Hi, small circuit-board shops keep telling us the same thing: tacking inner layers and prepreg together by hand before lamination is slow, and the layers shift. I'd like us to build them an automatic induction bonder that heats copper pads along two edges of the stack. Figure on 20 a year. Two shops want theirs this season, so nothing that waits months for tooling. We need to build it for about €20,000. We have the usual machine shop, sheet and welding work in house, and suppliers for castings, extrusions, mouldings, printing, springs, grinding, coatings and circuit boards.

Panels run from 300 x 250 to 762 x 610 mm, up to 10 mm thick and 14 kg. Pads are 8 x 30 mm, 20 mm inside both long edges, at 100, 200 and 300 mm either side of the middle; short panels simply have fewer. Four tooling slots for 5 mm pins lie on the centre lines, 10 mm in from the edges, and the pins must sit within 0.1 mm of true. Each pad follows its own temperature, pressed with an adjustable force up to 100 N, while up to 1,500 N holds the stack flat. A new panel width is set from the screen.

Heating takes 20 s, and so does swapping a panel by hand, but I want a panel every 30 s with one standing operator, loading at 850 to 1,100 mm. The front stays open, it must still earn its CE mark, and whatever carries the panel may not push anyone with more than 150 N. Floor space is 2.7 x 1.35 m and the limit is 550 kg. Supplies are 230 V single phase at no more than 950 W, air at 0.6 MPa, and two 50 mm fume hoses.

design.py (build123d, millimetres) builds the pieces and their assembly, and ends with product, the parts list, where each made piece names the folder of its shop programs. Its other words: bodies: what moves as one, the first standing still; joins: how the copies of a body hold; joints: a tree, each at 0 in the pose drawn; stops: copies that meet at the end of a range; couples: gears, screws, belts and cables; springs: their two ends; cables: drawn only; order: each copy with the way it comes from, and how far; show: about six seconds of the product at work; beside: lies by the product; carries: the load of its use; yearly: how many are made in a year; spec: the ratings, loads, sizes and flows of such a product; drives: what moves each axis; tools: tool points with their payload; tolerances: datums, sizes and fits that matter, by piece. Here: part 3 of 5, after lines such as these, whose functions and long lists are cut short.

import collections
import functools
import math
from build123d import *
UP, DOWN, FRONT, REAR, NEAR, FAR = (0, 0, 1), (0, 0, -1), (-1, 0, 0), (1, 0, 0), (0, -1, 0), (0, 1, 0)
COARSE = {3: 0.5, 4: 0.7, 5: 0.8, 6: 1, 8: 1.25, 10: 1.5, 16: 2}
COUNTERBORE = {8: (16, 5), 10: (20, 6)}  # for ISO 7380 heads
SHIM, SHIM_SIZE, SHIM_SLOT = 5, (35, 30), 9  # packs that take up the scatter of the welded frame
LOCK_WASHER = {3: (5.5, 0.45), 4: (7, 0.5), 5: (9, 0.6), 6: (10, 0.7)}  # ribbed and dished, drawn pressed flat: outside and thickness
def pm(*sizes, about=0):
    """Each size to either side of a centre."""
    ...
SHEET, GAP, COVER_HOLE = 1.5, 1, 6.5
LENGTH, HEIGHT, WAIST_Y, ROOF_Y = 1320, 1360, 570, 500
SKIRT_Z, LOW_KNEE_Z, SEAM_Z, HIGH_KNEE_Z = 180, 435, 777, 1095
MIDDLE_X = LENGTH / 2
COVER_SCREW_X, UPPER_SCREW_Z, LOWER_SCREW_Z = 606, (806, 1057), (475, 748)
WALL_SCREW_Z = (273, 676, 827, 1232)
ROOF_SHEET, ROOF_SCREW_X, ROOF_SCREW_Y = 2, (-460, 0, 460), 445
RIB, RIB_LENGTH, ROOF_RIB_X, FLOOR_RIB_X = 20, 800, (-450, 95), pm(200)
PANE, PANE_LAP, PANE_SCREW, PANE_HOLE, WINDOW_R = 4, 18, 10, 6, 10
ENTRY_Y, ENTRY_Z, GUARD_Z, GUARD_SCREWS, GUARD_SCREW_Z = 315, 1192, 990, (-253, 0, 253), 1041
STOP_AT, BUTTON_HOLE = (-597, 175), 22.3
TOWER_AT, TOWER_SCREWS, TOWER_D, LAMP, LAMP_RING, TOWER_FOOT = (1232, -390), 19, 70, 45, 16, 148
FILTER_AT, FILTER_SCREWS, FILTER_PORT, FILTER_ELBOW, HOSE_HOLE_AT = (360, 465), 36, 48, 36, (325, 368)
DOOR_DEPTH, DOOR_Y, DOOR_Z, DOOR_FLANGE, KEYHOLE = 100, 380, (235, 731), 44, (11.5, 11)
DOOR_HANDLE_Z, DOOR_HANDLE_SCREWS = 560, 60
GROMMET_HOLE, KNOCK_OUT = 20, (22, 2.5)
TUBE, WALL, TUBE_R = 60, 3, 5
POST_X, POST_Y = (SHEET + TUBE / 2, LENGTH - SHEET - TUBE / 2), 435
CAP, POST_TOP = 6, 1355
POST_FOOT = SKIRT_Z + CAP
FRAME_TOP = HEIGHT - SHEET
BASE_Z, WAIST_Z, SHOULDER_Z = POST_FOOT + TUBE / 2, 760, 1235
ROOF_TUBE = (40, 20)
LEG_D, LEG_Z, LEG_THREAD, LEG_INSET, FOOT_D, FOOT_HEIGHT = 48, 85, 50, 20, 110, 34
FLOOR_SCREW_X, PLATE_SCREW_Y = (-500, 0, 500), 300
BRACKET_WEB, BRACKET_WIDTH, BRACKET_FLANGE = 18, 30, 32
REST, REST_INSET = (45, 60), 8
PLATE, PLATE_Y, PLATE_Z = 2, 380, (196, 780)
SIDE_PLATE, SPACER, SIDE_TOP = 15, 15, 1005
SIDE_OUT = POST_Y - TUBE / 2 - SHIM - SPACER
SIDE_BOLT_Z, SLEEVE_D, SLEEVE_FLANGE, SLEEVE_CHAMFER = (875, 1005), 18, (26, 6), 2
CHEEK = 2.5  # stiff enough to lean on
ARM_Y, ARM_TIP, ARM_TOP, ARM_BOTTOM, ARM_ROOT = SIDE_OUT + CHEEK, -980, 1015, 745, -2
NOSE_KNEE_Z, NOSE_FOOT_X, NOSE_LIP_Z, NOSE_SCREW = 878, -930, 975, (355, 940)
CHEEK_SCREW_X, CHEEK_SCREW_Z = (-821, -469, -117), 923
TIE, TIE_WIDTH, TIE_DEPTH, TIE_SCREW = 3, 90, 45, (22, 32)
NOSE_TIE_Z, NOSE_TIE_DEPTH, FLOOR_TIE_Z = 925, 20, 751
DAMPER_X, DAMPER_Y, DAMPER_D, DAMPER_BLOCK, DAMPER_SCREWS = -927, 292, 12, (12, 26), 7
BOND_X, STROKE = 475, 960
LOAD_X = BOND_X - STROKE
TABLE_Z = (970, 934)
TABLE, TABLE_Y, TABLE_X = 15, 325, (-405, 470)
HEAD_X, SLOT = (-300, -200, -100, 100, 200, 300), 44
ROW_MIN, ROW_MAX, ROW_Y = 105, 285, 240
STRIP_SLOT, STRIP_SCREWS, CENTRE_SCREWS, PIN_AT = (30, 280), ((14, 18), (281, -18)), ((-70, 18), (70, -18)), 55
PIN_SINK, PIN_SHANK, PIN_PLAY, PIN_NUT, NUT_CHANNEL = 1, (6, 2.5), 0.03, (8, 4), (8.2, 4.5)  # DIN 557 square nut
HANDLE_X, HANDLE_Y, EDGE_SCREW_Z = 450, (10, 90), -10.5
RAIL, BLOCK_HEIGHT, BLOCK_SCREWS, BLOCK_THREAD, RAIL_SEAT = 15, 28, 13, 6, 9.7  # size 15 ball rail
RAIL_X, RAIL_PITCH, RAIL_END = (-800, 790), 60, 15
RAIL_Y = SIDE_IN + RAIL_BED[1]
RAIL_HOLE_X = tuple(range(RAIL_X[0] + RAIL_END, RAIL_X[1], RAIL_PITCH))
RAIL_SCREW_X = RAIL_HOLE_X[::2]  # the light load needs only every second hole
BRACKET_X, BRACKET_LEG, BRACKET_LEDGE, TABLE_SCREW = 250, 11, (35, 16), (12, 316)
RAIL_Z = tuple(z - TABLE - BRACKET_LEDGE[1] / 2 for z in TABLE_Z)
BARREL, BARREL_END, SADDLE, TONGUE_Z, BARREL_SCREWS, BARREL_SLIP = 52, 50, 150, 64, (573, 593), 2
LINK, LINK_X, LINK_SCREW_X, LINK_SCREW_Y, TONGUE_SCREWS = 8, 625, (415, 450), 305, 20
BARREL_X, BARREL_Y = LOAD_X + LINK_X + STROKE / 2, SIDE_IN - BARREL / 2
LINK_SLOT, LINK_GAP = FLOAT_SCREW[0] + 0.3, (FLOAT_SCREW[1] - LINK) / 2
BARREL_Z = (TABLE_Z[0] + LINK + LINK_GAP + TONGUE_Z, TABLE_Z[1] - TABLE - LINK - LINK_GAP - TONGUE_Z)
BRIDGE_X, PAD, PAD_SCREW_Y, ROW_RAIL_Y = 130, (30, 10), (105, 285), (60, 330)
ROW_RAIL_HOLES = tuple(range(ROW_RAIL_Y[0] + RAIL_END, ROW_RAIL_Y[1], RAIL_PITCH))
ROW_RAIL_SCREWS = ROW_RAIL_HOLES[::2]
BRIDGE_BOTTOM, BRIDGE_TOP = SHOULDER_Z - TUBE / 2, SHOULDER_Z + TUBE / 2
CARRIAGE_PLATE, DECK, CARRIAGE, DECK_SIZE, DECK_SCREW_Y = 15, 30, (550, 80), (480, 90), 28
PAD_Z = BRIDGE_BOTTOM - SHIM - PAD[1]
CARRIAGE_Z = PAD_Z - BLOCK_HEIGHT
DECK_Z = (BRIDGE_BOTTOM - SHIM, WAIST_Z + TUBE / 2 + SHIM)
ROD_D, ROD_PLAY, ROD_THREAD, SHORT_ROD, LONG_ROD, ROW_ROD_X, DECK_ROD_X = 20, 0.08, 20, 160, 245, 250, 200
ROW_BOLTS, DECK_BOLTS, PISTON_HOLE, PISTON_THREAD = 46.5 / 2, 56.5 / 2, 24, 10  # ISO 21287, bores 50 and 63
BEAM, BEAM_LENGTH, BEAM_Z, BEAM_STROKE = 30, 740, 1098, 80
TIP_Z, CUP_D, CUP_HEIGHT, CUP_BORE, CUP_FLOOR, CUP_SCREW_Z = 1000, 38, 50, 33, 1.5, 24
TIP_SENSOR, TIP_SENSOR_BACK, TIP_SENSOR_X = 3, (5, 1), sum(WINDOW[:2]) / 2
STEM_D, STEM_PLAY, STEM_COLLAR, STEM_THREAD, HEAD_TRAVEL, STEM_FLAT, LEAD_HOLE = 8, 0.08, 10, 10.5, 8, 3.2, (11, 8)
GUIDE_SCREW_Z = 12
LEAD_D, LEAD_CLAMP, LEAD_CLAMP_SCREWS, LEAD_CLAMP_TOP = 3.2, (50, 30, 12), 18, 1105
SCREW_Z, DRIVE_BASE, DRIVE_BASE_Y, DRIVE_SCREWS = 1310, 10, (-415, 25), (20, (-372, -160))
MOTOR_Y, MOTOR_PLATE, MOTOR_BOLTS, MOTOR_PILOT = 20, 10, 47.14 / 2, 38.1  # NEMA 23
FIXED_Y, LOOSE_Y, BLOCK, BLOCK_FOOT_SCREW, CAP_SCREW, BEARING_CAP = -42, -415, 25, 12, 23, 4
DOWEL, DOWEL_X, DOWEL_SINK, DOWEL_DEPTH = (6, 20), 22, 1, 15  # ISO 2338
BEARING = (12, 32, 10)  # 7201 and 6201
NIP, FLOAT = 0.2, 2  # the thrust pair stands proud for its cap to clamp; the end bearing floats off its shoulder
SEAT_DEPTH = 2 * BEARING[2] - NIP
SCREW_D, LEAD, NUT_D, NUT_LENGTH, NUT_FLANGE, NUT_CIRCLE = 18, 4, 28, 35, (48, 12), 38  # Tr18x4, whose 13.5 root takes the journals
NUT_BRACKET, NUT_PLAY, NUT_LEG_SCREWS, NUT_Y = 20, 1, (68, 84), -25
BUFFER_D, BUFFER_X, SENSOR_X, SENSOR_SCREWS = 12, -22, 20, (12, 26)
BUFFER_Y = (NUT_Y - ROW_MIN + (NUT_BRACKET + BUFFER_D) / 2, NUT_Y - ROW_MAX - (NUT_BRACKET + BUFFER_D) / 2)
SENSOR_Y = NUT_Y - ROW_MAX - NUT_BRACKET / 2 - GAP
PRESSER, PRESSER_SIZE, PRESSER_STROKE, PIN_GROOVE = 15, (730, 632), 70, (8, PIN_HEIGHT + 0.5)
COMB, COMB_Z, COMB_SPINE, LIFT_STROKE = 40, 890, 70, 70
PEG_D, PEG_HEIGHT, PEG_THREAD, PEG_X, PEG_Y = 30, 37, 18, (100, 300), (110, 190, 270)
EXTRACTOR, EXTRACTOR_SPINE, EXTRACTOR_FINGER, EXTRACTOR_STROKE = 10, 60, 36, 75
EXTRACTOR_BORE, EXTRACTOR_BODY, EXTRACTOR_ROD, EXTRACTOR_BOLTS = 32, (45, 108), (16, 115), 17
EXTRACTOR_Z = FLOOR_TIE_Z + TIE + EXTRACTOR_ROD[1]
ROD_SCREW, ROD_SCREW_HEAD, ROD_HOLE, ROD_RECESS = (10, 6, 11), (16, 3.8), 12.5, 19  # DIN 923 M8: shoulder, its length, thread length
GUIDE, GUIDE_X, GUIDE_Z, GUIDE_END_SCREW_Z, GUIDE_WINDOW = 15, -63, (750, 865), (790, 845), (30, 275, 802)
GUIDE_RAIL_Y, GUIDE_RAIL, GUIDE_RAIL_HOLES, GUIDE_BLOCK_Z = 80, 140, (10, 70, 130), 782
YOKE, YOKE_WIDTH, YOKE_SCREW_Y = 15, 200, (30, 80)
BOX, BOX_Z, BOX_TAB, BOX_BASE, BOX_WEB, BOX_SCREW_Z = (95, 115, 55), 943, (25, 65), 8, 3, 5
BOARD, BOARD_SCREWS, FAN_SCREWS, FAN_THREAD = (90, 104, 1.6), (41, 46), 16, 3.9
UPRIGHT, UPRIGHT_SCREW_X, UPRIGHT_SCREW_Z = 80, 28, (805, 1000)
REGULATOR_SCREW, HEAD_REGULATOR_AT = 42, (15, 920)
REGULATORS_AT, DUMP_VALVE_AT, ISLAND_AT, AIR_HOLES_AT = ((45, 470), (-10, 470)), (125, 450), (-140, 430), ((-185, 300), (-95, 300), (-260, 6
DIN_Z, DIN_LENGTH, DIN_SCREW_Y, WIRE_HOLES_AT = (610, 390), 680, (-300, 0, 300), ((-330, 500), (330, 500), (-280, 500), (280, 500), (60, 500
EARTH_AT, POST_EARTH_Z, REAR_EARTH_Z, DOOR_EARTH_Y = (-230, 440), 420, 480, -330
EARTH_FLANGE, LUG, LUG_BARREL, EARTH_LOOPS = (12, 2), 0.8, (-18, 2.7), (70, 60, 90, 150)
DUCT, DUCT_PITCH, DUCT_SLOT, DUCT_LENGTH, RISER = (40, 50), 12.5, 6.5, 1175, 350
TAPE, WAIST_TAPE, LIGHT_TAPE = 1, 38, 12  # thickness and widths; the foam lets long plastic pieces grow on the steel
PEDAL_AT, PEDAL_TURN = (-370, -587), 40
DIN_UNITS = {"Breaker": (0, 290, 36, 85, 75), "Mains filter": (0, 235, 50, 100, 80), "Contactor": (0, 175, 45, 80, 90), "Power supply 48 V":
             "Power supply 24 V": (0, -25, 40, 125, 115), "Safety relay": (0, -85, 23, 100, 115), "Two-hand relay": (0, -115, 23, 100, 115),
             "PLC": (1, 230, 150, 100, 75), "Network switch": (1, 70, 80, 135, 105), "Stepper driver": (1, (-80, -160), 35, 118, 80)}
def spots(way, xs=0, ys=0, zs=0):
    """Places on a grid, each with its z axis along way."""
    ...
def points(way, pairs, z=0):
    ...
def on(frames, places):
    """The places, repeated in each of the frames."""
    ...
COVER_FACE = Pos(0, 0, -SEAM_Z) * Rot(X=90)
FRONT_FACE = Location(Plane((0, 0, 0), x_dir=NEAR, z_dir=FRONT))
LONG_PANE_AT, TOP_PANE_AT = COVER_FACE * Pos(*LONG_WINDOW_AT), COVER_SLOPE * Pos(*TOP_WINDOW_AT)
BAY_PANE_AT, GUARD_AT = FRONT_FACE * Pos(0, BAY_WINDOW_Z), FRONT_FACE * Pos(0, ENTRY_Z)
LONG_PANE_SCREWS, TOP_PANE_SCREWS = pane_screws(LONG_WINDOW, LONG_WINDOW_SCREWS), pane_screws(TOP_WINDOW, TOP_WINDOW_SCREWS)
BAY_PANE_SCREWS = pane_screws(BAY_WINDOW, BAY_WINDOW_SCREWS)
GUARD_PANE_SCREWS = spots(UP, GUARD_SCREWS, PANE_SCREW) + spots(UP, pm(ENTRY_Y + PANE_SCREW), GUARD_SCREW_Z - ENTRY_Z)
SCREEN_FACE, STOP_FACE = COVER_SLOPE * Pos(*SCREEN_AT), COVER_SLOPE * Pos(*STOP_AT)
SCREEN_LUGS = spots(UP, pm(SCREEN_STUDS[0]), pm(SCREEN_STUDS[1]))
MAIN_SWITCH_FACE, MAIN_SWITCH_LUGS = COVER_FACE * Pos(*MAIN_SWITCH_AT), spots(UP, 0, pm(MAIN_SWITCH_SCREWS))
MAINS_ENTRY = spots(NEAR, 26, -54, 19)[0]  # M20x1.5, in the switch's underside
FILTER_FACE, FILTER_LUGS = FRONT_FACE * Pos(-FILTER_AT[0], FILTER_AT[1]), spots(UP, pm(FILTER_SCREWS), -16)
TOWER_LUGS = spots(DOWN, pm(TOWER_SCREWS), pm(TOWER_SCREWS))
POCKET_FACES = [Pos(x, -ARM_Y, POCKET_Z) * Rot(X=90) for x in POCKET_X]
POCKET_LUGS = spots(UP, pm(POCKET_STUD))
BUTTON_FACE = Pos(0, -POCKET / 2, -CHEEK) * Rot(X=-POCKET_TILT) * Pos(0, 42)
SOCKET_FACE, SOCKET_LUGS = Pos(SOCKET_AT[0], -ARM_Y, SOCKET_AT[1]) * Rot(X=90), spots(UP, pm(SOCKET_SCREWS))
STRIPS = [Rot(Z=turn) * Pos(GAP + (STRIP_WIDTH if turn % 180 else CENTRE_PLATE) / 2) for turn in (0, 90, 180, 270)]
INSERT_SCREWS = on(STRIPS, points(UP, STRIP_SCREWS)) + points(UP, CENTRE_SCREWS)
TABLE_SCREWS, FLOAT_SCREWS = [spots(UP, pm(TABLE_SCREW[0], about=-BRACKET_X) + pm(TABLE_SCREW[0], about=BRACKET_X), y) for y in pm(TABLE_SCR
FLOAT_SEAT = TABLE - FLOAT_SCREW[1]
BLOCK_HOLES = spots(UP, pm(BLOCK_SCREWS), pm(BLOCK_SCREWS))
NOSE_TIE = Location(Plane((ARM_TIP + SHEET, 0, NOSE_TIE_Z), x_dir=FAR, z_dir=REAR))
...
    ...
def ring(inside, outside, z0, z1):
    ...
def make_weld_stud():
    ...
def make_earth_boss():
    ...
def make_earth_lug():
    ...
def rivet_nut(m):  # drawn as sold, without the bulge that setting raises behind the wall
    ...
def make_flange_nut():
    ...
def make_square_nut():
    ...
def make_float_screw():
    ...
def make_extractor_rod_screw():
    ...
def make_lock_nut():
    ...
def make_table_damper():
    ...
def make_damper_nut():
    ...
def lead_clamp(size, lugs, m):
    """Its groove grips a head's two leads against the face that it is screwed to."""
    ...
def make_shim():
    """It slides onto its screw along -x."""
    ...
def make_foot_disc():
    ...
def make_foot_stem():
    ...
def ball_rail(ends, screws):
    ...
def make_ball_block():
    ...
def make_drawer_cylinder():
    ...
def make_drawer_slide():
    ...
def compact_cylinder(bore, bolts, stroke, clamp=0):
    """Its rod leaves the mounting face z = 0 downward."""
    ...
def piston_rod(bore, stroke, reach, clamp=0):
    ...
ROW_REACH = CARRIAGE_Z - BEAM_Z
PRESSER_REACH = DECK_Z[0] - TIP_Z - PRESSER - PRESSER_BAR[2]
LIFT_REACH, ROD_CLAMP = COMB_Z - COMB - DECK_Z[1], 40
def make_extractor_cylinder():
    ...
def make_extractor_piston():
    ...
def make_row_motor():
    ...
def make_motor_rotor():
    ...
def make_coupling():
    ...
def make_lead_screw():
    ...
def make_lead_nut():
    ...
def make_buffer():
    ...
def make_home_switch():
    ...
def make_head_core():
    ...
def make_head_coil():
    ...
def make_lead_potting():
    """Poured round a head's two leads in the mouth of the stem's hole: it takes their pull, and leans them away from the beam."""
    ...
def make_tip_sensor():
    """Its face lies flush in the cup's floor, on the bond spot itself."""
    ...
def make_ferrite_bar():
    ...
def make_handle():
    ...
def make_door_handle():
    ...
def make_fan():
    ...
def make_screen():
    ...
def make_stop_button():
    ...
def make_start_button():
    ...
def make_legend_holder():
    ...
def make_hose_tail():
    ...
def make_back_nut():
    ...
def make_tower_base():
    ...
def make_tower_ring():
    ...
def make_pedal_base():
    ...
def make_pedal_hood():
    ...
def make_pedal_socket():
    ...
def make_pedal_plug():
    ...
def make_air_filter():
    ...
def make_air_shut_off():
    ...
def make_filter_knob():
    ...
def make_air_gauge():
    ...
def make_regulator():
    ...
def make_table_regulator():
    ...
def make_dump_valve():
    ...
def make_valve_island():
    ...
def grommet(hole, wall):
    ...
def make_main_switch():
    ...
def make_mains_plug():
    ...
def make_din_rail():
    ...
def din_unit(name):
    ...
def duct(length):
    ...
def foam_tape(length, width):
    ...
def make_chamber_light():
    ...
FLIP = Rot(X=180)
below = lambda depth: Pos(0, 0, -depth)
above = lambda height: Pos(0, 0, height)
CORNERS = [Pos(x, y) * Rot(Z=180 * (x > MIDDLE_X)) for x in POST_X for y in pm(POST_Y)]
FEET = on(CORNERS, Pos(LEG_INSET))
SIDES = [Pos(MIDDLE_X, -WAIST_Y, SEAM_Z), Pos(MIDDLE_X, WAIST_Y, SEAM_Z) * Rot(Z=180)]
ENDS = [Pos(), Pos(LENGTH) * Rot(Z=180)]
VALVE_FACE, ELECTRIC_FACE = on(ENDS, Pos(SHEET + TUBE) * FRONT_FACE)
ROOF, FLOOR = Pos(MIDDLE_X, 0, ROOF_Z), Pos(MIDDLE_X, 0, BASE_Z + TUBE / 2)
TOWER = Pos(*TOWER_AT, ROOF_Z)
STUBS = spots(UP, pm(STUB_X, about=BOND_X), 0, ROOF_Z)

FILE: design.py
PANES = [(SIDES[0] * LONG_PANE_AT, LONG_PANE_SCREWS), (SIDES[0] * TOP_PANE_AT, TOP_PANE_SCREWS), (SIDES[1] * LONG_PANE_AT, LONG_PANE_SCREWS), (BAY_PANE_AT, BAY_PANE_SCREWS), (GUARD_AT, GUARD_PANE_SCREWS)]
PANE_HOLES = [place for frame, screws in PANES for place in on(frame, screws)]
SWITCH_FACE = SIDES[1] * MAIN_SWITCH_FACE
FOOTED = [(place, wall) for face, lugs, wall in ((SOCKET_FACE, SOCKET_LUGS, CHEEK), (FILTER_FACE, FILTER_LUGS, SHEET), (SWITCH_FACE, MAIN_SWITCH_LUGS, CHEEK)) for place in on(face, lugs)]
STUDS = on(on(SIDES[0] * SCREEN_FACE * below(SHEET), SCREEN_LUGS) + on(on(POCKET_FACES, below(CHEEK)), POCKET_LUGS), FLIP)
DOOR_HANDLES = on(ENDS[1], spots(NEAR, -DOOR_DEPTH / 2, -DOOR_Y, DOOR_HANDLE_Z) + spots(FAR, -DOOR_DEPTH / 2, DOOR_Y, DOOR_HANDLE_Z))
DAMPER = spots(REAR, DAMPER_X, DAMPER_Y, DAMPER_Z)[0]
BUTTONS = on(POCKET_FACES, BUTTON_FACE)
TABLES = [Pos(LOAD_X, 0, TABLE_Z[0]), Pos(BOND_X, 0, TABLE_Z[1])]
TABLE_RAILS = [place for z in RAIL_Z for place in spots(FAR, 0, -RAIL_Y, z) + spots(NEAR, 0, RAIL_Y, z)]
TABLE_BLOCKS = [rail * Pos(x) for k, rail in enumerate(TABLE_RAILS) for x in pm(BRACKET_X, about=(LOAD_X, BOND_X)[k // 2])]
BARRELS = [Pos(BARREL_X, BARREL_Y, BARREL_Z[0]) * FLIP, Pos(BARREL_X, -BARREL_Y, BARREL_Z[1])]
BARREL_BOLTS = on(BARRELS, spots(FAR, BARREL_SCREWS, BARREL / 2))
BARREL_WASHERS = on(BARREL_BOLTS, below(BARREL + SIDE_PLATE) * FLIP)
LINKS = [TABLES[0], TABLES[1] * below(TABLE) * FLIP]
PINS = on(TABLES, on(STRIPS, Pos(PIN_AT)))
ROWS = [Pos(BOND_X), Pos(BOND_X) * Rot(Z=180)]  # the far row is the near one turned round
PADS = on(ROWS, spots(UP, pm(BRIDGE_X), 0, PAD_Z))
ROW_RAILS = on(PADS, Location(Plane((0, 0, 0), x_dir=NEAR, z_dir=DOWN)))
CARRIAGES, BEAMS = on(ROWS, Pos(0, -ROW_Y, CARRIAGE_Z)), on(ROWS, Pos(0, -ROW_Y, BEAM_Z))
HEADS = on(ROWS, spots(UP, HEAD_X, -ROW_Y, TIP_Z))
DRIVES, SPINDLES = on(ROWS, Pos(BRIDGE_X, 0, BRIDGE_TOP)), on(ROWS, spots(NEAR, BRIDGE_X, 0, SCREW_Z))
MOTORS, NUTS = on(SPINDLES, below(MOTOR_Y)), on(SPINDLES, above(ROW_Y - NUT_Y))
FIXED_ENDS, LOOSE_ENDS = on(SPINDLES, below(FIXED_Y) * Rot(Y=180)), on(SPINDLES, below(LOOSE_Y))
THRUST_BEARINGS = on(FIXED_ENDS, [below(SEAT_DEPTH), below(SEAT_DEPTH - BEARING[2])])
END_BEARINGS, THRUST_FACES = on(LOOSE_ENDS, below(SEAT_DEPTH - FLOAT)), on(FIXED_ENDS, above(NIP))
DECKS = [Pos(BOND_X, 0, DECK_Z[0]), Pos(BOND_X, 0, DECK_Z[1]) * FLIP]
PRESSER_FACE, COMB_FACE, EXTRACTOR_FACE = Pos(BOND_X, 0, TIP_Z) * FLIP, Pos(BOND_X, 0, COMB_Z), Pos(LOAD_X, 0, EXTRACTOR_Z)

GUIDE_FACE, EXTRACTOR_FOOT = Pos(LOAD_X + GUIDE_X) * FRONT_FACE, Pos(LOAD_X, 0, FLOOR_TIE_Z + TIE)
BEAM_FACES, BAR_FACE = on(BEAMS, below(BEAM) * FLIP), PRESSER_FACE * below(PRESSER)
ANVILS = on(COMB_FACE * above(TABLE), ANVIL_PLACES)
BOXES = on(ROWS, spots(NEAR, HEAD_X, -SIDE_OUT, BOX_Z))
BOX_FACES = on(BOXES, above(BOX[2]) * FLIP)
UPRIGHTS = on(ROWS, spots(NEAR, 0, -SIDE_OUT - SPACER))
REGULATORS = on(VALVE_FACE, PLATE_REGULATORS[:-1]) + on(UPRIGHTS, Pos(*HEAD_REGULATOR_AT))
TABLE_REGULATOR = VALVE_FACE * PLATE_REGULATORS[-1]
DUMP_VALVE, ISLAND = VALVE_FACE * plate_face(*DUMP_VALVE_AT), VALVE_FACE * plate_face(*ISLAND_AT)
SIDE_BOLTS = spots(NEAR, POST_X, -POST_Y - TUBE / 2, SIDE_BOLT_Z) + spots(FAR, POST_X, POST_Y + TUBE / 2, SIDE_BOLT_Z)
DUCT_SEATS, LIGHT_SEAT = spots(UP, MIDDLE_X, pm(POST_Y + 5), WAIST_Z + TUBE / 2), Pos(POST_X[0], 0, FRAME_TOP - TUBE - TAPE)
PEDAL = Pos(*PEDAL_AT) * Rot(Z=PEDAL_TURN)
# The frame, the rear wall and the door each have an earth stud, masked from the powder
EARTH_BOSSES = [Location(Plane(at, x_dir=Vector(UP).cross(Vector(way)), z_dir=way)) for way, at in (
    (FAR, (POST_X[1], TUBE / 2 - POST_Y, POST_EARTH_Z)), (FRONT, (LENGTH - SHEET, -DOOR_Y, REAR_EARTH_Z)),
    (FRONT, (LENGTH + DOOR_DEPTH - SHEET, DOOR_EARTH_Y, REAR_EARTH_Z)))]
EARTH_SEATS = [ELECTRIC_FACE * Pos(*EARTH_AT) * Rot(Z=180), *on(EARTH_BOSSES, above(EARTH_FLANGE[1]))]

PLACE = {
    "Post": on(CORNERS, above((POST_FOOT + POST_TOP) / 2)),
    "Post sleeve": SIDE_BOLTS,
    "Post cap": on(CORNERS, above(SKIRT_Z)),
    "Leg": on(FEET, above(LEG_Z)),
    "Long tube": spots(UP, MIDDLE_X, pm(POST_Y), BASE_Z) + spots(DOWN, MIDDLE_X, pm(POST_Y), WAIST_Z),
    "Shoulder tube": spots(UP, MIDDLE_X, -POST_Y, SHOULDER_Z) + spots(DOWN, MIDDLE_X, POST_Y, SHOULDER_Z),
    "Roof tube": spots(UP, MIDDLE_X, pm(ROOF_SCREW_Y), FRAME_TOP - ROOF_TUBE[1] / 2),
    "End tube": spots(UP, POST_X, 0, (BASE_Z, WAIST_Z, FRAME_TOP - TUBE / 2)),
    "Bridge tube": on(ROWS, Pos(BRIDGE_X, 0, WAIST_Z) * Rot(Y=180)) + on(ROWS, Pos(BRIDGE_X, 0, SHOULDER_Z)),
    "Rail pad": PADS, "Pad screw": on(PADS, PAD_SCREWS), "Pad shim": on(PADS, spots(UP, 0, [-y for y in PAD_SCREW_Y], PAD[1])), "Switch bracket": [SWITCH_FACE],
    "Cover bracket": on(SIDES, [Pos(x, SHEET, z - SEAM_Z) * Rot(Y=180 * (x > 0)) for x in pm(COVER_SCREW_X) for z in LOWER_SCREW_Z + UPPER_SCREW_Z]),
    "Foot disc": FEET, "Foot stem": FEET, "Foot nut": on(FEET, above(LEG_Z) * FLIP),
    # covers
    "Near upper cover": SIDES[:1], "Near lower cover": SIDES[:1], "Far upper cover": SIDES[1:], "Far lower cover": SIDES[1:],
    "Upper cap": on(SIDES, spots(UP, pm(MIDDLE_X - SHEET / 2))), "Lower cap": on(SIDES, spots(UP, pm(MIDDLE_X - SHEET / 2))),
    "Cover rest": on(SIDES, spots(UP, pm(MIDDLE_X - SHEET - REST[0] / 2), 0, [z + (BRACKET_WIDTH + GAP) / 2 - SEAM_Z for z in (LOWER_SCREW_Z[1], UPPER_SCREW_Z[1])])),
    "Cover screw": on(SIDES, on(COVER_FACE, spots(UP, pm(COVER_SCREW_X), LOWER_SCREW_Z + UPPER_SCREW_Z))),
    "Front upper wall": ENDS[:1], "Front lower wall": ENDS[:1], "Rear wall": ENDS[1:], "Door": ENDS[1:],
    "Door cap": on(ENDS[1], spots(UP, 0, pm(DOOR_Y - SHEET / 2))),
    "Door handle": DOOR_HANDLES, "Door handle screw": on(on(DOOR_HANDLES, below(SHEET) * FLIP), DOOR_HANDLE_LUGS),
    "Wall screw": on(ENDS, spots(FRONT, 0, pm(POST_Y), WALL_SCREW_Z)),
    "Door screw": on(ENDS[1], spots(FRONT, -SHEET, pm(PLATE_SCREW_Y), (BASE_Z, WAIST_Z))),
    "Roof": [ROOF], "Roof screw": on(ROOF, spots(UP, ROOF_SCREW_X, pm(ROOF_SCREW_Y))),
    "Floor": [FLOOR], "Floor screw": on(FLOOR, spots(UP, FLOOR_SCREW_X, pm(POST_Y), SHEET)),
    "Rib": on(ROOF, spots(UP, ROOF_RIB_X, 0, -ROOF_SHEET)) + on(FLOOR, spots(UP, FLOOR_RIB_X)),
    "Long pane": on([PANES[0][0], PANES[2][0]], below(SHEET)), "Top pane": on(PANES[1][0], below(SHEET)), "Bay pane": on(BAY_PANE_AT, below(SHEET)), "Guard pane": on(GUARD_AT, below(SHEET)),
    "Pane screw": PANE_HOLES, "Pane nut": on(PANE_HOLES, below(SHEET + PANE) * FLIP),
    "Screen": on(SIDES[0], SCREEN_FACE), "Stud": STUDS, "Stud nut": on(STUDS, above(3)),
    "Stop disc": on(SIDES[0], STOP_FACE), "Stop button": on(SIDES[0], STOP_FACE),
    "Button pocket": on(POCKET_FACES, below(CHEEK)), "Legend holder": BUTTONS, "Start button": BUTTONS,
    "Button nut": on(SIDES[0] * STOP_FACE, below(SHEET) * FLIP) + on(BUTTONS, below(3) * FLIP),
    "Hose tail": STUBS, "Back nut": on(STUBS, below(ROOF_SHEET) * FLIP),
    "Tower base": [TOWER], "Tower grommet": [TOWER], "Tower screw": on(TOWER * below(ROOF_SHEET), TOWER_LUGS),
    **{f"{colour} lamp": [TOWER * above(TOWER_FOOT + k * (LAMP + LAMP_RING))] for k, colour in enumerate(("Green", "Amber", "Red"))},
    "Tower ring": [TOWER * above(TOWER_FOOT + LAMP + k * (LAMP + LAMP_RING)) for k in range(3)],
    "Pedal base": [PEDAL], "Pedal hood": [PEDAL], "Pedal socket": [SOCKET_FACE], "Pedal plug": [SOCKET_FACE],
    "Air filter": [FILTER_FACE], "Filter knob": [FILTER_FACE], "Air gauge": [FILTER_FACE], "Air shut-off": [FILTER_FACE], "Hose grommet": spots(FRONT, 0, *HOSE_HOLE_AT),
    "Main switch": [SWITCH_FACE], "Mains plug": [SWITCH_FACE * MAINS_ENTRY],
    "Fitting screw": [place * above(3) for place, wall in FOOTED], "Fitting nut": [place * below(wall) * FLIP for place, wall in FOOTED],
    "Cable grommet": on([SOCKET_FACE, SWITCH_FACE], below(CHEEK) * FLIP),
    # loading arm
    "Side plate": [Pos()], "Far side plate": [Pos()],
    "Spacer": [place for way in (NEAR, FAR) for place in spots(way, POST_X, way[1] * (SIDE_OUT + SPACER), sum(SIDE_BOLT_Z) / 2)],
    "Side shim": on(SIDE_BOLTS, below(TUBE + SHIM)), "Side bolt": on(SIDE_BOLTS, above(SLEEVE_FLANGE[1])),
    "Nose tie": [NOSE_TIE], "Tie": [FLOOR_TIE], "Tie screw": on([NOSE_TIE, FLOOR_TIE], TIE_SCREWS),
    "Damper block": [DAMPER], "Table damper": [DAMPER], "Damper nut": [DAMPER * below(DAMPER_BLOCK[0] / 2) * FLIP], "Damper screw": spots(FAR, DAMPER_X, SIDE_OUT, pm(DAMPER_SCREWS, about=DAMPER_Z)),
    "Near cheek": [Pos()], "Far cheek": [Pos()], "Nose": [above(ARM_BOTTOM)],
    "Cheek screw": spots(NEAR, CHEEK_SCREW_X, -ARM_Y, CHEEK_SCREW_Z) + spots(FAR, CHEEK_SCREW_X, ARM_Y, CHEEK_SCREW_Z),
    "Nose screw": spots(FRONT, ARM_TIP, pm(NOSE_SCREW[0]), NOSE_SCREW[1]) + spots(FRONT, 0, pm(PLATE_SCREW_Y), WAIST_Z),
    # tables
    "Table rail": TABLE_RAILS, "Table rail screw": on(TABLE_RAILS, spots(UP, RAIL_SCREW_X, 0, RAIL_SEAT)),
    "Table block": TABLE_BLOCKS, "Table bracket": on(TABLE_BLOCKS, above(BLOCK_HEIGHT)),
    "Bracket screw": on(on(TABLE_BLOCKS, above(BLOCK_HEIGHT + BRACKET_LEG)), BLOCK_HOLES),
    "Table": TABLES, "Edge screw": on(TABLES, spots(FRONT, TABLE_X[0], 0, EDGE_SCREW_Z)), "Table screw": on(TABLES, TABLE_SCREWS), "Float screw": on(on(TABLES, below(FLOAT_SEAT)), FLOAT_SCREWS),
    "Pin strip": on(TABLES, STRIPS), "Centre plate": TABLES, "Insert screw": on(TABLES, INSERT_SCREWS),
    "Registration pin": PINS, "Pin nut": on(PINS, below(TABLE - NUT_CHANNEL[1]) * FLIP),
    "Handle": on(TABLES, Pos(HANDLE_X)), "Handle screw": on(TABLES, spots(DOWN, HANDLE_X, HANDLE_Y, -TABLE)),
    "Link": LINKS, "Link screw": on(LINKS, spots(UP, LINK_SCREW_X, LINK_SCREW_Y, LINK)), "Tongue screw": on(LINKS, spots(DOWN, pm(TONGUE_SCREWS, about=LINK_X), BARREL_Y, -LINK_GAP)),
    "Drawer cylinder": BARRELS, "Drawer slide": [barrel * Pos(x) for barrel, x in zip(BARRELS, pm(STROKE / 2))],
    "Barrel screw": on(BARRELS, spots(FAR, BARREL_FRONT, BARREL / 2)), "Barrel bolt": BARREL_BOLTS, "Barrel washer": BARREL_WASHERS, "Barrel nut": on(BARREL_WASHERS, above(WASHER)),
    # rows
    "Row rail": ROW_RAILS, "Row rail screw": on(ROW_RAILS, spots(UP, ROW_RAIL_SCREWS, 0, RAIL_SEAT)), "Row block": on(ROW_RAILS, Pos(ROW_Y)),
    "Carriage": CARRIAGES, "Carriage screw": on(on(ROW_RAILS, Pos(ROW_Y, 0, BLOCK_HEIGHT + CARRIAGE_PLATE)), BLOCK_HOLES),
    "Bush": on(CARRIAGES, spots(UP, pm(ROW_ROD_X))) + on(DECKS, spots(UP, pm(DECK_ROD_X))),
    "Row cylinder": CARRIAGES, "Row piston": CARRIAGES,
    "Cylinder screw": on(CARRIAGES, spots(DOWN, pm(ROW_BOLTS), pm(ROW_BOLTS), -CARRIAGE_PLATE)), "Deck cylinder screw": on(DECKS, spots(DOWN, pm(DECK_BOLTS), pm(DECK_BOLTS), -DECK)),
    "Head beam": BEAMS, "Short rod": on(BEAMS, spots(UP, pm(ROW_ROD_X))) + on(COMB_FACE, spots(DOWN, pm(DECK_ROD_X), 0, -COMB)),
    "Rod screw": on(on(BEAM_FACES, spots(UP, pm(ROW_ROD_X))) + on(BAR_FACE, spots(UP, pm(DECK_ROD_X))), below(COUNTERBORE[8][1])),
    "Piston screw": on([*BEAM_FACES, BAR_FACE], below(COUNTERBORE[PISTON_THREAD][1])),
    "Head cup": HEADS, "Head stem": HEADS, "Head core": HEADS, "Head coil": HEADS, "Tip sensor": on(HEADS, Pos(TIP_SENSOR_X)), "Head spring": on(HEADS, above(CUP_HEIGHT)),
    "Head washer": on(HEADS, above(SHOULDER)), "Head nut": on(HEADS, above(SHOULDER + WASHER)), "Cup screw": on(HEADS, spots(FAR, 0, CUP_D / 2, CUP_SCREW_Z)),
    "Guide screw": on(HEADS, spots(FAR, 0, STEM_FLAT + 16.05, SHOULDER - GUIDE_SCREW_Z)), "Guide nut": on(HEADS, spots(FAR, 0, BEAM / 2, SHOULDER - GUIDE_SCREW_Z)),
    "Lead potting": HEADS, "Lead clamp": on(ROWS, CLAMPS), "Clamp screw": on(on(on(ROWS, CLAMPS), above(LEAD_CLAMP[2])), CLAMP_LUGS),
    "Drive base": DRIVES, "Drive screw": on(DRIVES, spots(UP, pm(DRIVE_SCREWS[0]), DRIVE_SCREWS[1], DRIVE_BASE)),
    "Pedestal screw": on(DRIVES, spots(DOWN, pm(BLOCK_FOOT_SCREW), BLOCK_FEET_Y)), "Block dowel": on(on(DRIVES, DOWELS), above(DOWEL_SINK)),
    "Motor plate": on(MOTORS, Rot(Y=180)), "Row motor": MOTORS, "Motor rotor": MOTORS, "Motor screw": on(MOTORS, spots(DOWN, pm(MOTOR_BOLTS), pm(MOTOR_BOLTS), -5)),
    "Coupling": SPINDLES, "Lead screw": SPINDLES, "Lock nut": THRUST_FACES,
    "Bearing block": [end for pair in zip(FIXED_ENDS, LOOSE_ENDS) for end in pair],
    "Thrust inner ring": THRUST_BEARINGS, "Thrust outer ring": THRUST_BEARINGS,
    "End inner ring": END_BEARINGS, "End outer ring": END_BEARINGS,
    "Bearing cap": THRUST_FACES, "Cap screw": on(THRUST_FACES, spots(UP, pm(CAP_SCREW), 0, BEARING_CAP)),
    "Lead nut": NUTS, "Nut bracket": NUTS, "Flange screw": on(on(NUTS, above(NUT_BRACKET / 2 + NUT_FLANGE[1])), NUT_SCREWS),
    "Nut bracket screw": on(CARRIAGES, spots(DOWN, NUT_LEG_SCREWS, NUT_Y, -CARRIAGE_PLATE)), "Bracket shim": on(CARRIAGES, Pos(sum(NUT_LEG_SCREWS) / 2, NUT_Y)),
    "Buffer": on(DRIVES, spots(UP, BUFFER_X, BUFFER_Y, DRIVE_BASE)), "Home switch": on(DRIVES, Pos(SENSOR_X, SENSOR_Y, DRIVE_BASE)),
    "Switch screw": on(DRIVES, spots(UP, SENSOR_X, [SENSOR_Y - y for y in SENSOR_SCREWS], DRIVE_BASE + 10)),
    # presser, anvils, extractor
    "Deck": DECKS, "Deck screw": on(DECKS, spots(DOWN, pm(BRIDGE_X), pm(DECK_SCREW_Y), -DECK)),
    "Deck shim": on(on(DECKS, [Pos(), Rot(Z=180)]), spots(UP, -BRIDGE_X, pm(DECK_SCREW_Y))),
    "Presser cylinder": DECKS[:1], "Presser piston": DECKS[:1], "Lift cylinder": DECKS[1:], "Lift piston": DECKS[1:],
    "Presser plate": [PRESSER_FACE], "Presser bar": [Pos(BOND_X, 0, TIP_Z + PRESSER)], "Presser screw": on(PRESSER_FACE, PRESSER_HOLES),
    "Long rod": on(DECKS[0], spots(UP, pm(DECK_ROD_X), 0, -PRESSER_REACH)),
    "Anvil comb": [COMB_FACE], "Comb screw": on(COMB_FACE, spots(UP, pm(DECK_ROD_X), 0, -COUNTERBORE[8][1])), "Lift screw": on(COMB_FACE, below(COUNTERBORE[PISTON_THREAD][1])),
    "Anvil holder": ANVILS, "Ferrite bar": ANVILS, "Anvil screw": on(ANVILS, ANVIL_SCREWS),
    "Extractor cylinder": [EXTRACTOR_FOOT], "Extractor piston": [EXTRACTOR_FOOT], "Extractor screw": on(FLOOR_TIE, EXTRACTOR_FEET),
    "Extractor beam": [GUIDE_FACE], "Beam screw": [place for way in (NEAR, FAR) for place in spots(way, LOAD_X + GUIDE_X + GUIDE / 2, way[1] * SIDE_OUT, GUIDE_END_SCREW_Z)],
    "Extractor rail": on(GUIDE_FACE, GUIDE_RAILS), "Extractor rail screw": on(on(GUIDE_FACE, GUIDE_RAILS), spots(UP, GUIDE_RAIL_HOLES, 0, RAIL_SEAT)), "Extractor block": on(GUIDE_FACE, GUIDE_BLOCKS),
    "Extractor yoke": [GUIDE_FACE * above(BLOCK_HEIGHT)], "Block screw": on(on(GUIDE_FACE * above(BLOCK_HEIGHT + YOKE), GUIDE_BLOCKS), BLOCK_HOLES),
    "Extractor plate": [EXTRACTOR_FACE], "Yoke screw": on(EXTRACTOR_FACE, YOKE_SCREWS), "Extractor rod screw": [EXTRACTOR_FACE * above(ROD_SCREW[1])],
    "Peg": on(EXTRACTOR_FACE, spots(UP, pm(*PEG_X), pm(*PEG_Y), EXTRACTOR)), "Peg screw": on(EXTRACTOR_FACE, PEG_SCREWS),
    # generators, air and electrics
    "Upright": UPRIGHTS, "Upright screw": on(UPRIGHTS, spots(UP, pm(UPRIGHT_SCREW_X), UPRIGHT_SCREW_Z)),
    "Shoulder screw": on(UPRIGHTS, spots(DOWN, pm(UPRIGHT_SCREW_X), SHOULDER_Z, -SPACER)), "Shoulder shim": on(on(UPRIGHTS, spots(UP, pm(UPRIGHT_SCREW_X), SHOULDER_Z)), Rot(Z=90)),
    "Generator base": BOXES, "Generator board": on(BOXES, above(BOX_BASE)), "Generator cover": BOX_FACES, "Fan": on(BOX_FACES, above(SHEET)),
    "Board screw": on(BOXES, spots(UP, pm(BOARD_SCREWS[0]), pm(BOARD_SCREWS[1]), BOX_BASE + BOARD[2])),
    "Case screw": on(BOXES, spots(REAR, BOX[0] / 2, 0, BOX_SCREW_Z) + spots(FRONT, -BOX[0] / 2, 0, BOX_SCREW_Z)),
    "Fan screw": on(BOX_FACES, spots(DOWN, pm(FAN_SCREWS), pm(FAN_SCREWS))), "Generator screw": on(on(BOXES, above(BOX_WEB)), BOX_TABS),
    "Valve plate": [VALVE_FACE], "Electrical plate": [ELECTRIC_FACE],
    "Plate screw": on([VALVE_FACE, ELECTRIC_FACE], spots(DOWN, pm(PLATE_SCREW_Y), (BASE_Z, WAIST_Z), -PLATE)),
    "Plate grommet": on(VALVE_FACE, [plate_face(*at) for at in AIR_HOLES_AT]) + on(ELECTRIC_FACE, points(UP, WIRE_HOLES_AT)),
    "Regulator": REGULATORS, "Table regulator": [TABLE_REGULATOR], "Dump valve": [DUMP_VALVE], "Valve island": [ISLAND],
    "Valve screw": on(on(DUMP_VALVE, DUMP_VALVE_LUGS) + on(ISLAND, ISLAND_LUGS) + on([TABLE_REGULATOR, *REGULATORS], REGULATOR_LUGS), above(3)),
    "Earth stud": [ELECTRIC_FACE * Pos(*EARTH_AT, -PLATE)], "Earth boss": EARTH_BOSSES, "Earth lug": EARTH_SEATS, "Earth nut": on(EARTH_SEATS, above(LUG)),
    "Top-hat rail": on(ELECTRIC_FACE, spots(UP, 0, DIN_Z)), "Top-hat screw": on(ELECTRIC_FACE, spots(UP, DIN_SCREW_Y, DIN_Z, 1)),
    **{name: on(ELECTRIC_FACE, spots(UP, along, DIN_Z[rail])) for name, (rail, along, *size) in DIN_UNITS.items()},
    "Waist tape": DUCT_SEATS, "Waist duct": on(DUCT_SEATS, above(TAPE)),
    "Riser duct": on(ENDS, Pos(SHEET + TUBE, POST_Y - 5, SHOULDER_Z - TUBE / 2 - RISER / 2 - 2) * Rot(Y=90)),
    "Light tape": [LIGHT_SEAT * Rot(Z=90)], "Chamber light": [LIGHT_SEAT],
}

# Rivet nuts: thread, the piece and those of its copies that carry them, and where
RIVETED = [(5, "Post", (1, 2, 3, 4), POST_NUTS), (5, "Long tube", (1, 2), FLOOR_NUTS), (5, "Roof tube", (1, 2), ROOF_NUTS), (5, "End tube", (1, 2, 4, 5), REAR_NUTS), (5, "End tube", (2, 4, 5), FRONT_NUTS),
           (5, "Cover bracket", range(1, len(PLACE["Cover bracket"]) + 1), spots(NEAR)), (5, "Nose tie", (1,), NOSE_NUTS), (6, "Shoulder tube", (1, 2), SHOULDER_NUTS),
           (6, "Bridge tube", (1, 2, 3, 4), DECK_NUTS), (6, "Bridge tube", (3, 4), DRIVE_NUTS + PAD_NUTS), (4, "Valve plate", (1,), VALVE_NUTS), (4, "Electrical plate", (1,), DIN_NUTS)]
RIVET_HOSTS = {}
for m, host, numbers, places in RIVETED:
    for n in numbers:
        for place in places:
            nuts = PLACE.setdefault(f"Rivet nut M{m}", [])
            nuts.append(PLACE[host][n - 1] * place)
            RIVET_HOSTS[f"Rivet nut M{m}-{len(nuts)}"] = f"{host}-{n}"

# Screws of the tables, rails, cylinders, rods and screw drives go in with medium thread locker
STANDARD = {name: size for size, names in {
    "ISO7380 M3x8": ["Board screw", "Cup screw"], "ISO4762 M3x16": ["Switch screw"], "TAPPING 3.9x9.5": ["Fan screw"],
    "ISO4762 M4x10": ["Edge screw"], "ISO7380 M4x10": ["Fitting screw", "Tower screw"], "ISO7380 M4x12": ["Pane screw", "Top-hat screw"], "ISO7380 M4x20": ["Clamp screw"],
    "ISO4762 M4x12": ["Motor screw", "Cap screw"], "ISO4762 M4x16": ["Row rail screw", "Bracket screw"], "ISO4762 M4x20": ["Table rail screw", "Carriage screw", "Extractor rail screw", "Block screw"],
    "ISO10642 M4x12": ["Insert screw"], "ISO10642 M4x20": ["Handle screw"], "ISO10642 M4x25": ["Anvil screw"], "ISO4026 M4x16": ["Guide screw"], "STUD M5x12": ["Earth stud"],
    "ISO7380 M5x10": ["Door handle screw"], "ISO7380 M5x16": ["Cover screw", "Wall screw", "Door screw", "Roof screw", "Floor screw", "Plate screw", "Nose screw"],
    "ISO4762 M5x25": ["Flange screw", "Peg screw"], "ISO10642 M5x20": ["Link screw", "Pedestal screw"], "ISO10642 M5x25": ["Table screw", "Damper screw"],
    "ISO4762 M6x25": ["Upright screw"], "ISO4762 M6x30": ["Nut bracket screw"], "ISO4762 M6x35": ["Shoulder screw"], "ISO4762 M6x50": ["Deck screw"],
    "ISO4762 M6x65": ["Barrel screw"], "ISO4762 M6x80": ["Barrel bolt"], "ISO10642 M6x25": ["Drive screw", "Yoke screw"], "ISO10642 M6x30": ["Presser screw", "Pad screw", "Beam screw"], f"ISO2338 {DOWEL[0]}x{DOWEL[1]}": ["Block dowel"],
    "ISO4762 M8x30": ["Cylinder screw"], "ISO4762 M8x45": ["Deck cylinder screw"], "ISO4762 M8x100": ["Side bolt"], "ISO7380 M8x40": ["Rod screw"], "ISO7380 M8x50": ["Comb screw"], "ISO7380 M10x40": ["Piston screw"], "ISO7380 M10x50": ["Lift screw"],
    "ISO7089 M6": ["Head washer", "Barrel washer"], "ISO4032 M4": ["Fitting nut", "Guide nut"], "ISO4032 M5": ["Stud nut", "Earth nut"], "ISO7040 M6": ["Head nut", "Barrel nut"], "ISO4032 M16": ["Foot nut"],
}.items() for name in names}
# Screws that clamp thin metal stretch too little to stay tight, and carry a captive lock washer
WASHERED = {"Case screw": "ISO7380 M3x8", "Generator screw": "ISO7380 M4x10", "Valve screw": "ISO7380 M4x16", "Cheek screw": "ISO7380 M5x12", "Extractor screw": "ISO7380 M6x14", "Tie screw": "ISO4762 M6x16"}


def copies(name, piece=None):
    piece = piece or (with_lock_washer(WASHERED[name]) if name in WASHERED else standard(STANDARD[name]))
    return [place * piece for place in PLACE[name]]


if __name__ == "__main__":
    assembly = Compound(children=[
        *copies("Post", make_post()),  # Post
        *copies("Post sleeve", make_post_sleeve()),  # Post sleeve
        *copies("Post cap", make_post_cap()),  # Post cap
        *copies("Leg", make_leg()),  # Leg
        *copies("Long tube", make_long_tube()),  # Long tube
        *copies("Shoulder tube", make_shoulder_tube()),  # Shoulder tube
        *copies("Roof tube", make_roof_tube()),  # Roof tube
        *copies("End tube", make_end_tube()),  # End tube
        *copies("Bridge tube", make_bridge_tube()),  # Bridge tube
        *copies("Rail pad", make_rail_pad()),  # Rail pad
        *copies("Pad shim", make_shim()),  # Pad shim
        *copies("Pad screw"),  # Pad screw
        *copies("Cover bracket", make_cover_bracket()),  # Cover bracket
        *copies("Switch bracket", make_switch_bracket()),  # Switch bracket

        *copies("Rivet nut M4", rivet_nut(4)),  # Rivet nut M4
        *copies("Rivet nut M5", rivet_nut(5)),  # Rivet nut M5
        *copies("Rivet nut M6", rivet_nut(6)),  # Rivet nut M6
        *copies("Foot disc", make_foot_disc()),  # Foot disc
        *copies("Foot stem", make_foot_stem()),  # Foot stem
        *copies("Foot nut"),  # Foot nut
        *copies("Near upper cover", make_near_upper_cover()),  # Near upper cover
        *copies("Near lower cover", make_near_lower_cover()),  # Near lower cover
        *copies("Far upper cover", make_far_upper_cover()),  # Far upper cover
        *copies("Far lower cover", make_far_lower_cover()),  # Far lower cover
        *copies("Upper cap", make_upper_cap()),  # Upper cap
        *copies("Lower cap", make_lower_cap()),  # Lower cap
        *copies("Cover rest", make_cover_rest()),  # Cover rest
        *copies("Cover screw"),  # Cover screw
        *copies("Front upper wall", make_front_upper_wall()),  # Front upper wall
        *copies("Front lower wall", make_front_lower_wall()),  # Front lower wall
        *copies("Rear wall", make_rear_wall()),  # Rear wall
        *copies("Door", make_door()),  # Door
        *copies("Door cap", make_door_cap()),  # Door cap
        *copies("Door handle", make_door_handle()),  # Door handle
        *copies("Door handle screw"),  # Door handle screw
        *copies("Wall screw"),  # Wall screw
        *copies("Door screw"),  # Door screw
        *copies("Roof", make_roof()),  # Roof
        *copies("Roof screw"),  # Roof screw
        *copies("Floor", make_floor()),  # Floor
        *copies("Floor screw"),  # Floor screw
        *copies("Rib", make_rib()),  # Rib
        *copies("Long pane", make_long_pane()),  # Long pane
        *copies("Top pane", make_top_pane()),  # Top pane
        *copies("Bay pane", make_bay_pane()),  # Bay pane
        *copies("Guard pane", make_guard_pane()),  # Guard pane
        *copies("Pane screw"),  # Pane screw
        *copies("Pane nut", make_flange_nut()),  # Pane nut
        *copies("Screen", make_screen()),  # Screen
        *copies("Stud", make_weld_stud()),  # Stud
        *copies("Stud nut"),  # Stud nut
        *copies("Stop disc", ring(BUTTON_HOLE, 60, 0, SHEET)),  # Stop disc
        *copies("Stop button", make_stop_button()),  # Stop button
        *copies("Button pocket", make_button_pocket()),  # Button pocket
        *copies("Legend holder", make_legend_holder()),  # Legend holder
        *copies("Start button", make_start_button()),  # Start button
        *copies("Button nut", ring(22, 29, 0, 6)),  # Button nut
        *copies("Hose tail", make_hose_tail()),  # Hose tail
        *copies("Back nut", make_back_nut()),  # Back nut
        *copies("Tower grommet", grommet(GROMMET_HOLE, ROOF_SHEET)),  # Tower grommet
        *copies("Tower base", make_tower_base()),  # Tower base
        *copies("Tower screw"),  # Tower screw
        *copies("Green lamp", ring(TOWER_D - 8, TOWER_D - 2, 0, LAMP)),  # Green lamp
        *copies("Amber lamp", ring(TOWER_D - 8, TOWER_D - 2, 0, LAMP)),  # Amber lamp
        *copies("Red lamp", ring(TOWER_D - 8, TOWER_D - 2, 0, LAMP)),  # Red lamp
        *copies("Tower ring", make_tower_ring()),  # Tower ring
        *copies("Pedal base", make_pedal_base()),  # Pedal base
        *copies("Pedal hood", make_pedal_hood()),  # Pedal hood
        *copies("Pedal socket", make_pedal_socket()),  # Pedal socket
        *copies("Pedal plug", make_pedal_plug()),  # Pedal plug
        *copies("Air filter", make_air_filter()),  # Air filter
        *copies("Filter knob", make_filter_knob()),  # Filter knob
        *copies("Air gauge", make_air_gauge()),  # Air gauge
        *copies("Air shut-off", make_air_shut_off()),  # Air shut-off
        *copies("Hose grommet", grommet(GROMMET_HOLE, SHEET)),  # Hose grommet
        *copies("Cable grommet", grommet(GROMMET_HOLE, CHEEK)),  # Cable grommet
        *copies("Main switch", make_main_switch()),  # Main switch
        *copies("Mains plug", make_mains_plug()),  # Mains plug
        *copies("Fitting screw"),  # Fitting screw
        *copies("Fitting nut"),  # Fitting nut
        *copies("Side plate", make_side_plate()),  # Side plate
        *copies("Far side plate", make_far_side_plate()),  # Far side plate
        *copies("Spacer", make_spacer()),  # Spacer
        *copies("Side shim", make_shim()),  # Side shim
        *copies("Side bolt"),  # Side bolt
        *copies("Tie", make_tie()),  # Tie
        *copies("Nose tie", make_nose_tie()),  # Nose tie
        *copies("Tie screw"),  # Tie screw
        *copies("Damper block", make_damper_block()),  # Damper block
        *copies("Table damper", make_table_damper()),  # Table damper
        *copies("Damper nut", make_damper_nut()),  # Damper nut
        *copies("Damper screw"),  # Damper screw
        *copies("Near cheek", make_near_cheek()),  # Near cheek
        *copies("Far cheek", make_far_cheek()),  # Far cheek
        *copies("Nose", make_nose()),  # Nose
        *copies("Cheek screw"),  # Cheek screw
        *copies("Nose screw"),  # Nose screw
        *copies("Table rail", ball_rail(RAIL_X, RAIL_HOLE_X)),  # Table rail
        *copies("Table rail screw"),  # Table rail screw
        *copies("Table block", make_ball_block()),  # Table block
        *copies("Table bracket", make_table_bracket()),  # Table bracket
        *copies("Bracket screw"),  # Bracket screw
        *copies("Table", make_table()),  # Table
        *copies("Table screw"),  # Table screw
        *copies("Float screw", make_float_screw()),  # Float screw
        *copies("Edge screw"),  # Edge screw
        *copies("Pin strip", make_pin_strip()),  # Pin strip
        *copies("Centre plate", make_centre_plate()),  # Centre plate
        *copies("Insert screw"),  # Insert screw
        *copies("Registration pin", make_registration_pin()),  # Registration pin
        *copies("Pin nut", make_square_nut()),  # Pin nut
        *copies("Handle", make_handle()),  # Handle
        *copies("Handle screw"),  # Handle screw
        *copies("Link", make_link()),  # Link
        *copies("Link screw"),  # Link screw
        *copies("Tongue screw", make_float_screw()),  # Tongue screw
        *copies("Drawer cylinder", make_drawer_cylinder()),  # Drawer cylinder
        *copies("Drawer slide", make_drawer_slide()),  # Drawer slide
        *copies("Barrel screw"),  # Barrel screw
        *copies("Barrel bolt"),  # Barrel bolt
        *copies("Barrel washer"),  # Barrel washer
        *copies("Barrel nut"),  # Barrel nut
        *copies("Row rail", ball_rail(ROW_RAIL_Y, ROW_RAIL_HOLES)),  # Row rail
        *copies("Row rail screw"),  # Row rail screw
        *copies("Row block", make_ball_block()),  # Row block
        *copies("Carriage", make_carriage()),  # Carriage
        *copies("Carriage screw"),  # Carriage screw
        *copies("Bush", make_bush()),  # Bush
        *copies("Row cylinder", compact_cylinder(50, ROW_BOLTS, BEAM_STROKE)),  # Row cylinder
        *copies("Row piston", piston_rod(50, BEAM_STROKE, ROW_REACH)),  # Row piston
        *copies("Cylinder screw"),  # Cylinder screw
        *copies("Head beam", make_head_beam()),  # Head beam
        *copies("Short rod", make_short_rod()),  # Short rod
        *copies("Rod screw"),  # Rod screw
        *copies("Piston screw"),  # Piston screw
        *copies("Head cup", make_head_cup()),  # Head cup
        *copies("Head stem", make_head_stem()),  # Head stem
        *copies("Head core", make_head_core()),  # Head core
        *copies("Head coil", make_head_coil()),  # Head coil
        *copies("Tip sensor", make_tip_sensor()),  # Tip sensor
        *copies("Head spring", make_head_spring()),  # Head spring
        *copies("Head washer"),  # Head washer
        *copies("Head nut"),  # Head nut
        *copies("Cup screw"),  # Cup screw
        *copies("Guide screw"),  # Guide screw
        *copies("Guide nut"),  # Guide nut
        *copies("Lead potting", make_lead_potting()),  # Lead potting
        *copies("Lead clamp", lead_clamp(LEAD_CLAMP, CLAMP_LUGS, 4)),  # Lead clamp
        *copies("Clamp screw"),  # Clamp screw
        *copies("Drive base", make_drive_base()),  # Drive base
        *copies("Drive screw"),  # Drive screw
        *copies("Pedestal screw"),  # Pedestal screw
        *copies("Block dowel"),  # Block dowel
        *copies("Motor plate", make_motor_plate()),  # Motor plate
        *copies("Row motor", make_row_motor()),  # Row motor
        *copies("Motor rotor", make_motor_rotor()),  # Motor rotor
        *copies("Motor screw"),  # Motor screw
        *copies("Coupling", make_coupling()),  # Coupling
        *copies("Lead screw", make_lead_screw()),  # Lead screw
        *copies("Lock nut", make_lock_nut()),  # Lock nut
        *copies("Bearing block", make_bearing_block()),  # Bearing block
        *copies("Thrust inner ring", ring(BEARING[0], 18.4, 0, BEARING[2])),  # Thrust inner ring
        *copies("Thrust outer ring", ring(19, BEARING[1], 0, BEARING[2])),  # Thrust outer ring
        *copies("End inner ring", ring(BEARING[0], 18.4, 0, BEARING[2])),  # End inner ring
        *copies("End outer ring", ring(19, BEARING[1], 0, BEARING[2])),  # End outer ring
        *copies("Bearing cap", make_bearing_cap()),  # Bearing cap
        *copies("Cap screw"),  # Cap screw
        *copies("Lead nut", make_lead_nut()),  # Lead nut
        *copies("Nut bracket", make_nut_bracket()),  # Nut bracket
        *copies("Flange screw"),  # Flange screw
        *copies("Nut bracket screw"),  # Nut bracket screw
        *copies("Bracket shim", make_shim()),  # Bracket shim
        *copies("Buffer", make_buffer()),  # Buffer
        *copies("Home switch", make_home_switch()),  # Home switch
        *copies("Switch screw"),  # Switch screw
        *copies("Deck", make_deck()),  # Deck
        *copies("Deck shim", make_shim()),  # Deck shim
        *copies("Deck screw"),  # Deck screw
        *copies("Deck cylinder screw"),  # Deck cylinder screw
        *copies("Presser cylinder", compact_cylinder(63, DECK_BOLTS, PRESSER_STROKE)),  # Presser cylinder
        *copies("Presser piston", piston_rod(63, PRESSER_STROKE, PRESSER_REACH)),  # Presser piston
        *copies("Lift cylinder", compact_cylinder(63, DECK_BOLTS, LIFT_STROKE, ROD_CLAMP)),  # Lift cylinder
        *copies("Lift piston", piston_rod(63, LIFT_STROKE, LIFT_REACH, ROD_CLAMP)),  # Lift piston
        *copies("Presser plate", make_presser_plate()),  # Presser plate
        *copies("Presser bar", make_presser_bar()),  # Presser bar
        *copies("Presser screw"),  # Presser screw
        *copies("Long rod", make_long_rod()),  # Long rod
        *copies("Anvil comb", make_anvil_comb()),  # Anvil comb
        *copies("Comb screw"),  # Comb screw
        *copies("Lift screw"),  # Lift screw
        *copies("Anvil holder", make_anvil_holder()),  # Anvil holder
        *copies("Ferrite bar", make_ferrite_bar()),  # Ferrite bar
        *copies("Anvil screw"),  # Anvil screw
        *copies("Extractor cylinder", make_extractor_cylinder()),  # Extractor cylinder
        *copies("Extractor piston", make_extractor_piston()),  # Extractor piston
        *copies("Extractor beam", make_extractor_beam()),  # Extractor beam
        *copies("Beam screw"),  # Beam screw
        *copies("Extractor rail", ball_rail((0, GUIDE_RAIL), GUIDE_RAIL_HOLES)),  # Extractor rail
        *copies("Extractor rail screw"),  # Extractor rail screw
        *copies("Extractor block", make_ball_block()),  # Extractor block
        *copies("Block screw"),  # Block screw
        *copies("Extractor yoke", make_extractor_yoke()),  # Extractor yoke
        *copies("Extractor plate", make_extractor_plate()),  # Extractor plate
        *copies("Extractor screw"),  # Extractor screw
        *copies("Yoke screw"),  # Yoke screw
        *copies("Extractor rod screw", make_extractor_rod_screw()),  # Extractor rod screw
        *copies("Peg", make_peg()),  # Peg
        *copies("Peg screw"),  # Peg screw
        *copies("Upright", make_upright()),  # Upright
        *copies("Upright screw"),  # Upright screw
        *copies("Shoulder shim", make_shim()),  # Shoulder shim
        *copies("Shoulder screw"),  # Shoulder screw
        *copies("Generator base", make_generator_base()),  # Generator base
        *copies("Generator board", make_generator_board()),  # Generator board
        *copies("Generator cover", make_generator_cover()),  # Generator cover
        *copies("Fan", make_fan()),  # Fan
        *copies("Board screw"),  # Board screw
        *copies("Case screw"),  # Case screw
        *copies("Fan screw"),  # Fan screw
        *copies("Generator screw"),  # Generator screw
        *copies("Valve plate", make_valve_plate()),  # Valve plate
        *copies("Electrical plate", make_electrical_plate()),  # Electrical plate
        *copies("Plate screw"),  # Plate screw
        *copies("Earth stud"),  # Earth stud
        *copies("Earth boss", make_earth_boss()),  # Earth boss
        *copies("Earth lug", make_earth_lug()),  # Earth lug
        *copies("Earth nut"),  # Earth nut
        *copies("Plate grommet", grommet(40, PLATE)),  # Plate grommet
        *copies("Regulator", make_regulator()),  # Regulator
        *copies("Table regulator", make_table_regulator()),  # Table regulator
        *copies("Dump valve", make_dump_valve()),  # Dump valve
        *copies("Valve island", make_valve_island()),  # Valve island
        *copies("Valve screw"),  # Valve screw
        *copies("Top-hat rail", make_din_rail()),  # Top-hat rail
        *copies("Top-hat screw"),  # Top-hat screw
        *copies("Breaker", din_unit("Breaker")),  # Breaker
        *copies("Mains filter", din_unit("Mains filter")),  # Mains filter
        *copies("Contactor", din_unit("Contactor")),  # Contactor
        *copies("Power supply 48 V", din_unit("Power supply 48 V")),  # Power supply 48 V
        *copies("Power supply 24 V", din_unit("Power supply 24 V")),  # Power supply 24 V
        *copies("Safety relay", din_unit("Safety relay")),  # Safety relay
        *copies("Two-hand relay", din_unit("Two-hand relay")),  # Two-hand relay
        *copies("Terminal row", din_unit("Terminal row")),  # Terminal row
        *copies("PLC", din_unit("PLC")),  # PLC
        *copies("Network switch", din_unit("Network switch")),  # Network switch
        *copies("Stepper driver", din_unit("Stepper driver")),  # Stepper driver
        *copies("Waist tape", foam_tape(DUCT_LENGTH, WAIST_TAPE)),  # Waist tape
        *copies("Waist duct", duct(DUCT_LENGTH)),  # Waist duct
        *copies("Riser duct", duct(RISER)),  # Riser duct
        *copies("Light tape", foam_tape(2 * ENTRY_Y, LIGHT_TAPE)),  # Light tape
        *copies("Chamber light", make_chamber_light()),  # Chamber light
    ])


# ================================================================ the product
def every(*kinds):
    return [f"{kind}-{k + 1}" for kind in kinds for k in range(len(PLACE[kind]))]


def share(k, of, *kinds):
    """The k-th of so many equal shares of each kind's copies."""
    return [copy for kind in kinds for copy in every(kind)[k * len(PLACE[kind]) // of:(k + 1) * len(PLACE[kind]) // of]]


def pick(kind, *numbers):
    return [f"{kind}-{n}" for n in numbers]


def place_of(copy):
    kind, _, number = copy.rpartition("-")
    return PLACE[kind][int(number) - 1]


def spot(frame, *local):
    return [round(v, 2) for v in (frame * Pos(*local)).position]


def heading(frame, way):
    return [round(v, 5) + 0.0 for v in (frame * Pos(*way)).position - frame.position]


def put(some, way=UP, travel=40, through=()):
    """Steps that bring copies in along a direction of their own frame; through is the rest of their way out."""
    steps = {}
    for copy in some:
        steps.setdefault(tuple(heading(place_of(copy), way)), []).append(copy)
    return [{"put": batch, **({"path": [[travel * v for v in side], *through]} if through else {"from": list(side), "travel": travel})} for side, batch in steps.items()]


def bring(some, way, travel):
    return [{"put": some, "from": list(way), "travel": travel}]


def aside(name, steps, way=None, travel=0, path=None):
    """A group that is built on the bench and then goes in as one."""
    return [{"group": name, "steps": steps}, {"put": [f"@{name}"], **({"path": path} if path else {"from": list(way), "travel": travel})}]


def paired(first, second, how):
    """Joins equal shares of the first copies to the second, in turn."""
    return [[copy, second[k * len(second) // len(first)], how] for k, copy in enumerate(first)]


def made(material, finish, *names):
    return {name: {"folder": name.lower().replace(" ", "_"), "material": material, "finish": finish} for name in names}


def bought(title, finish, material, grams, *threads):
    return {"bought": title, "finish": finish, "material": material, "grams": grams, **({"threads": [t for some in threads for t in some]} if threads else {})}


def thread(places, d, depth, male=False, pitch=None):
    return [{"male": male, "d": d, "pitch": pitch or COARSE[d], "from": spot(place), "to": spot(place, 0, 0, -depth)} for place in places]


def washered(size):
    m, length = sizes_of(size)
    return bought(f"screw {size.replace('ISO', 'ISO ')} with captive ribbed lock washer", STEEL, "steel", round(with_lock_washer(size).volume * 0.00785, 1), thread([Pos()], round(m), length - LOCK_WASHER[m][1], True))


GREY, STEEL, BLACK = "#cdd0cb paint", "zinc steel", "black plastic"  # RAL 7035 powder
RODLESS = "rodless air cylinder 32 x 960 with spring-applied brake 500 N, shock absorbers and reed switches"
ROW_CYLINDER = f"compact air cylinder ISO 21287 50 x {BEAM_STROKE} with long rod, pilot check valve with bleed button, and reed switches"
PRESSER_CYLINDER = f"compact air cylinder ISO 21287 63 x {PRESSER_STROKE} with long rod, pilot check valve with bleed button, and reed switches"
LIFT_CYLINDER = f"compact air cylinder ISO 21287 63 x {LIFT_STROKE} with long rod, rod clamp 2500 N and reed switches"
EXTRACTOR_CYLINDER = f"compact air cylinder {EXTRACTOR_BORE} x {EXTRACTOR_STROKE} with reed switches"
STEPPER, SCREW_SET = "stepper motor NEMA 23, 1.2 Nm, 48 V 2.8 A", f"lead screw Tr{SCREW_D}x{LEAD} with machined ends and polymer flange nut"
SIGNAL_TOWER, FOOT, FOOT_SWITCH = "signal tower 70 mm, 24 V 3 W, red, amber and green", f"levelling foot {FOOT_D} mm, M16", "hooded foot switch 24 V"
CONNECTOR, AIR_UNIT, THRUST = "industrial connector size 3A, 4 pole 10 A, angled base and hood", "filter regulator G1/4, 1 MPa, with gauge, bracket and lockable venting shut-off", "angular contact bearing 7201"
BALL_BLOCK = bought("ball rail block size 15, sealed", "steel", "steel", 180, thread(on(above(BLOCK_HEIGHT), BLOCK_HOLES), 4, BLOCK_THREAD))
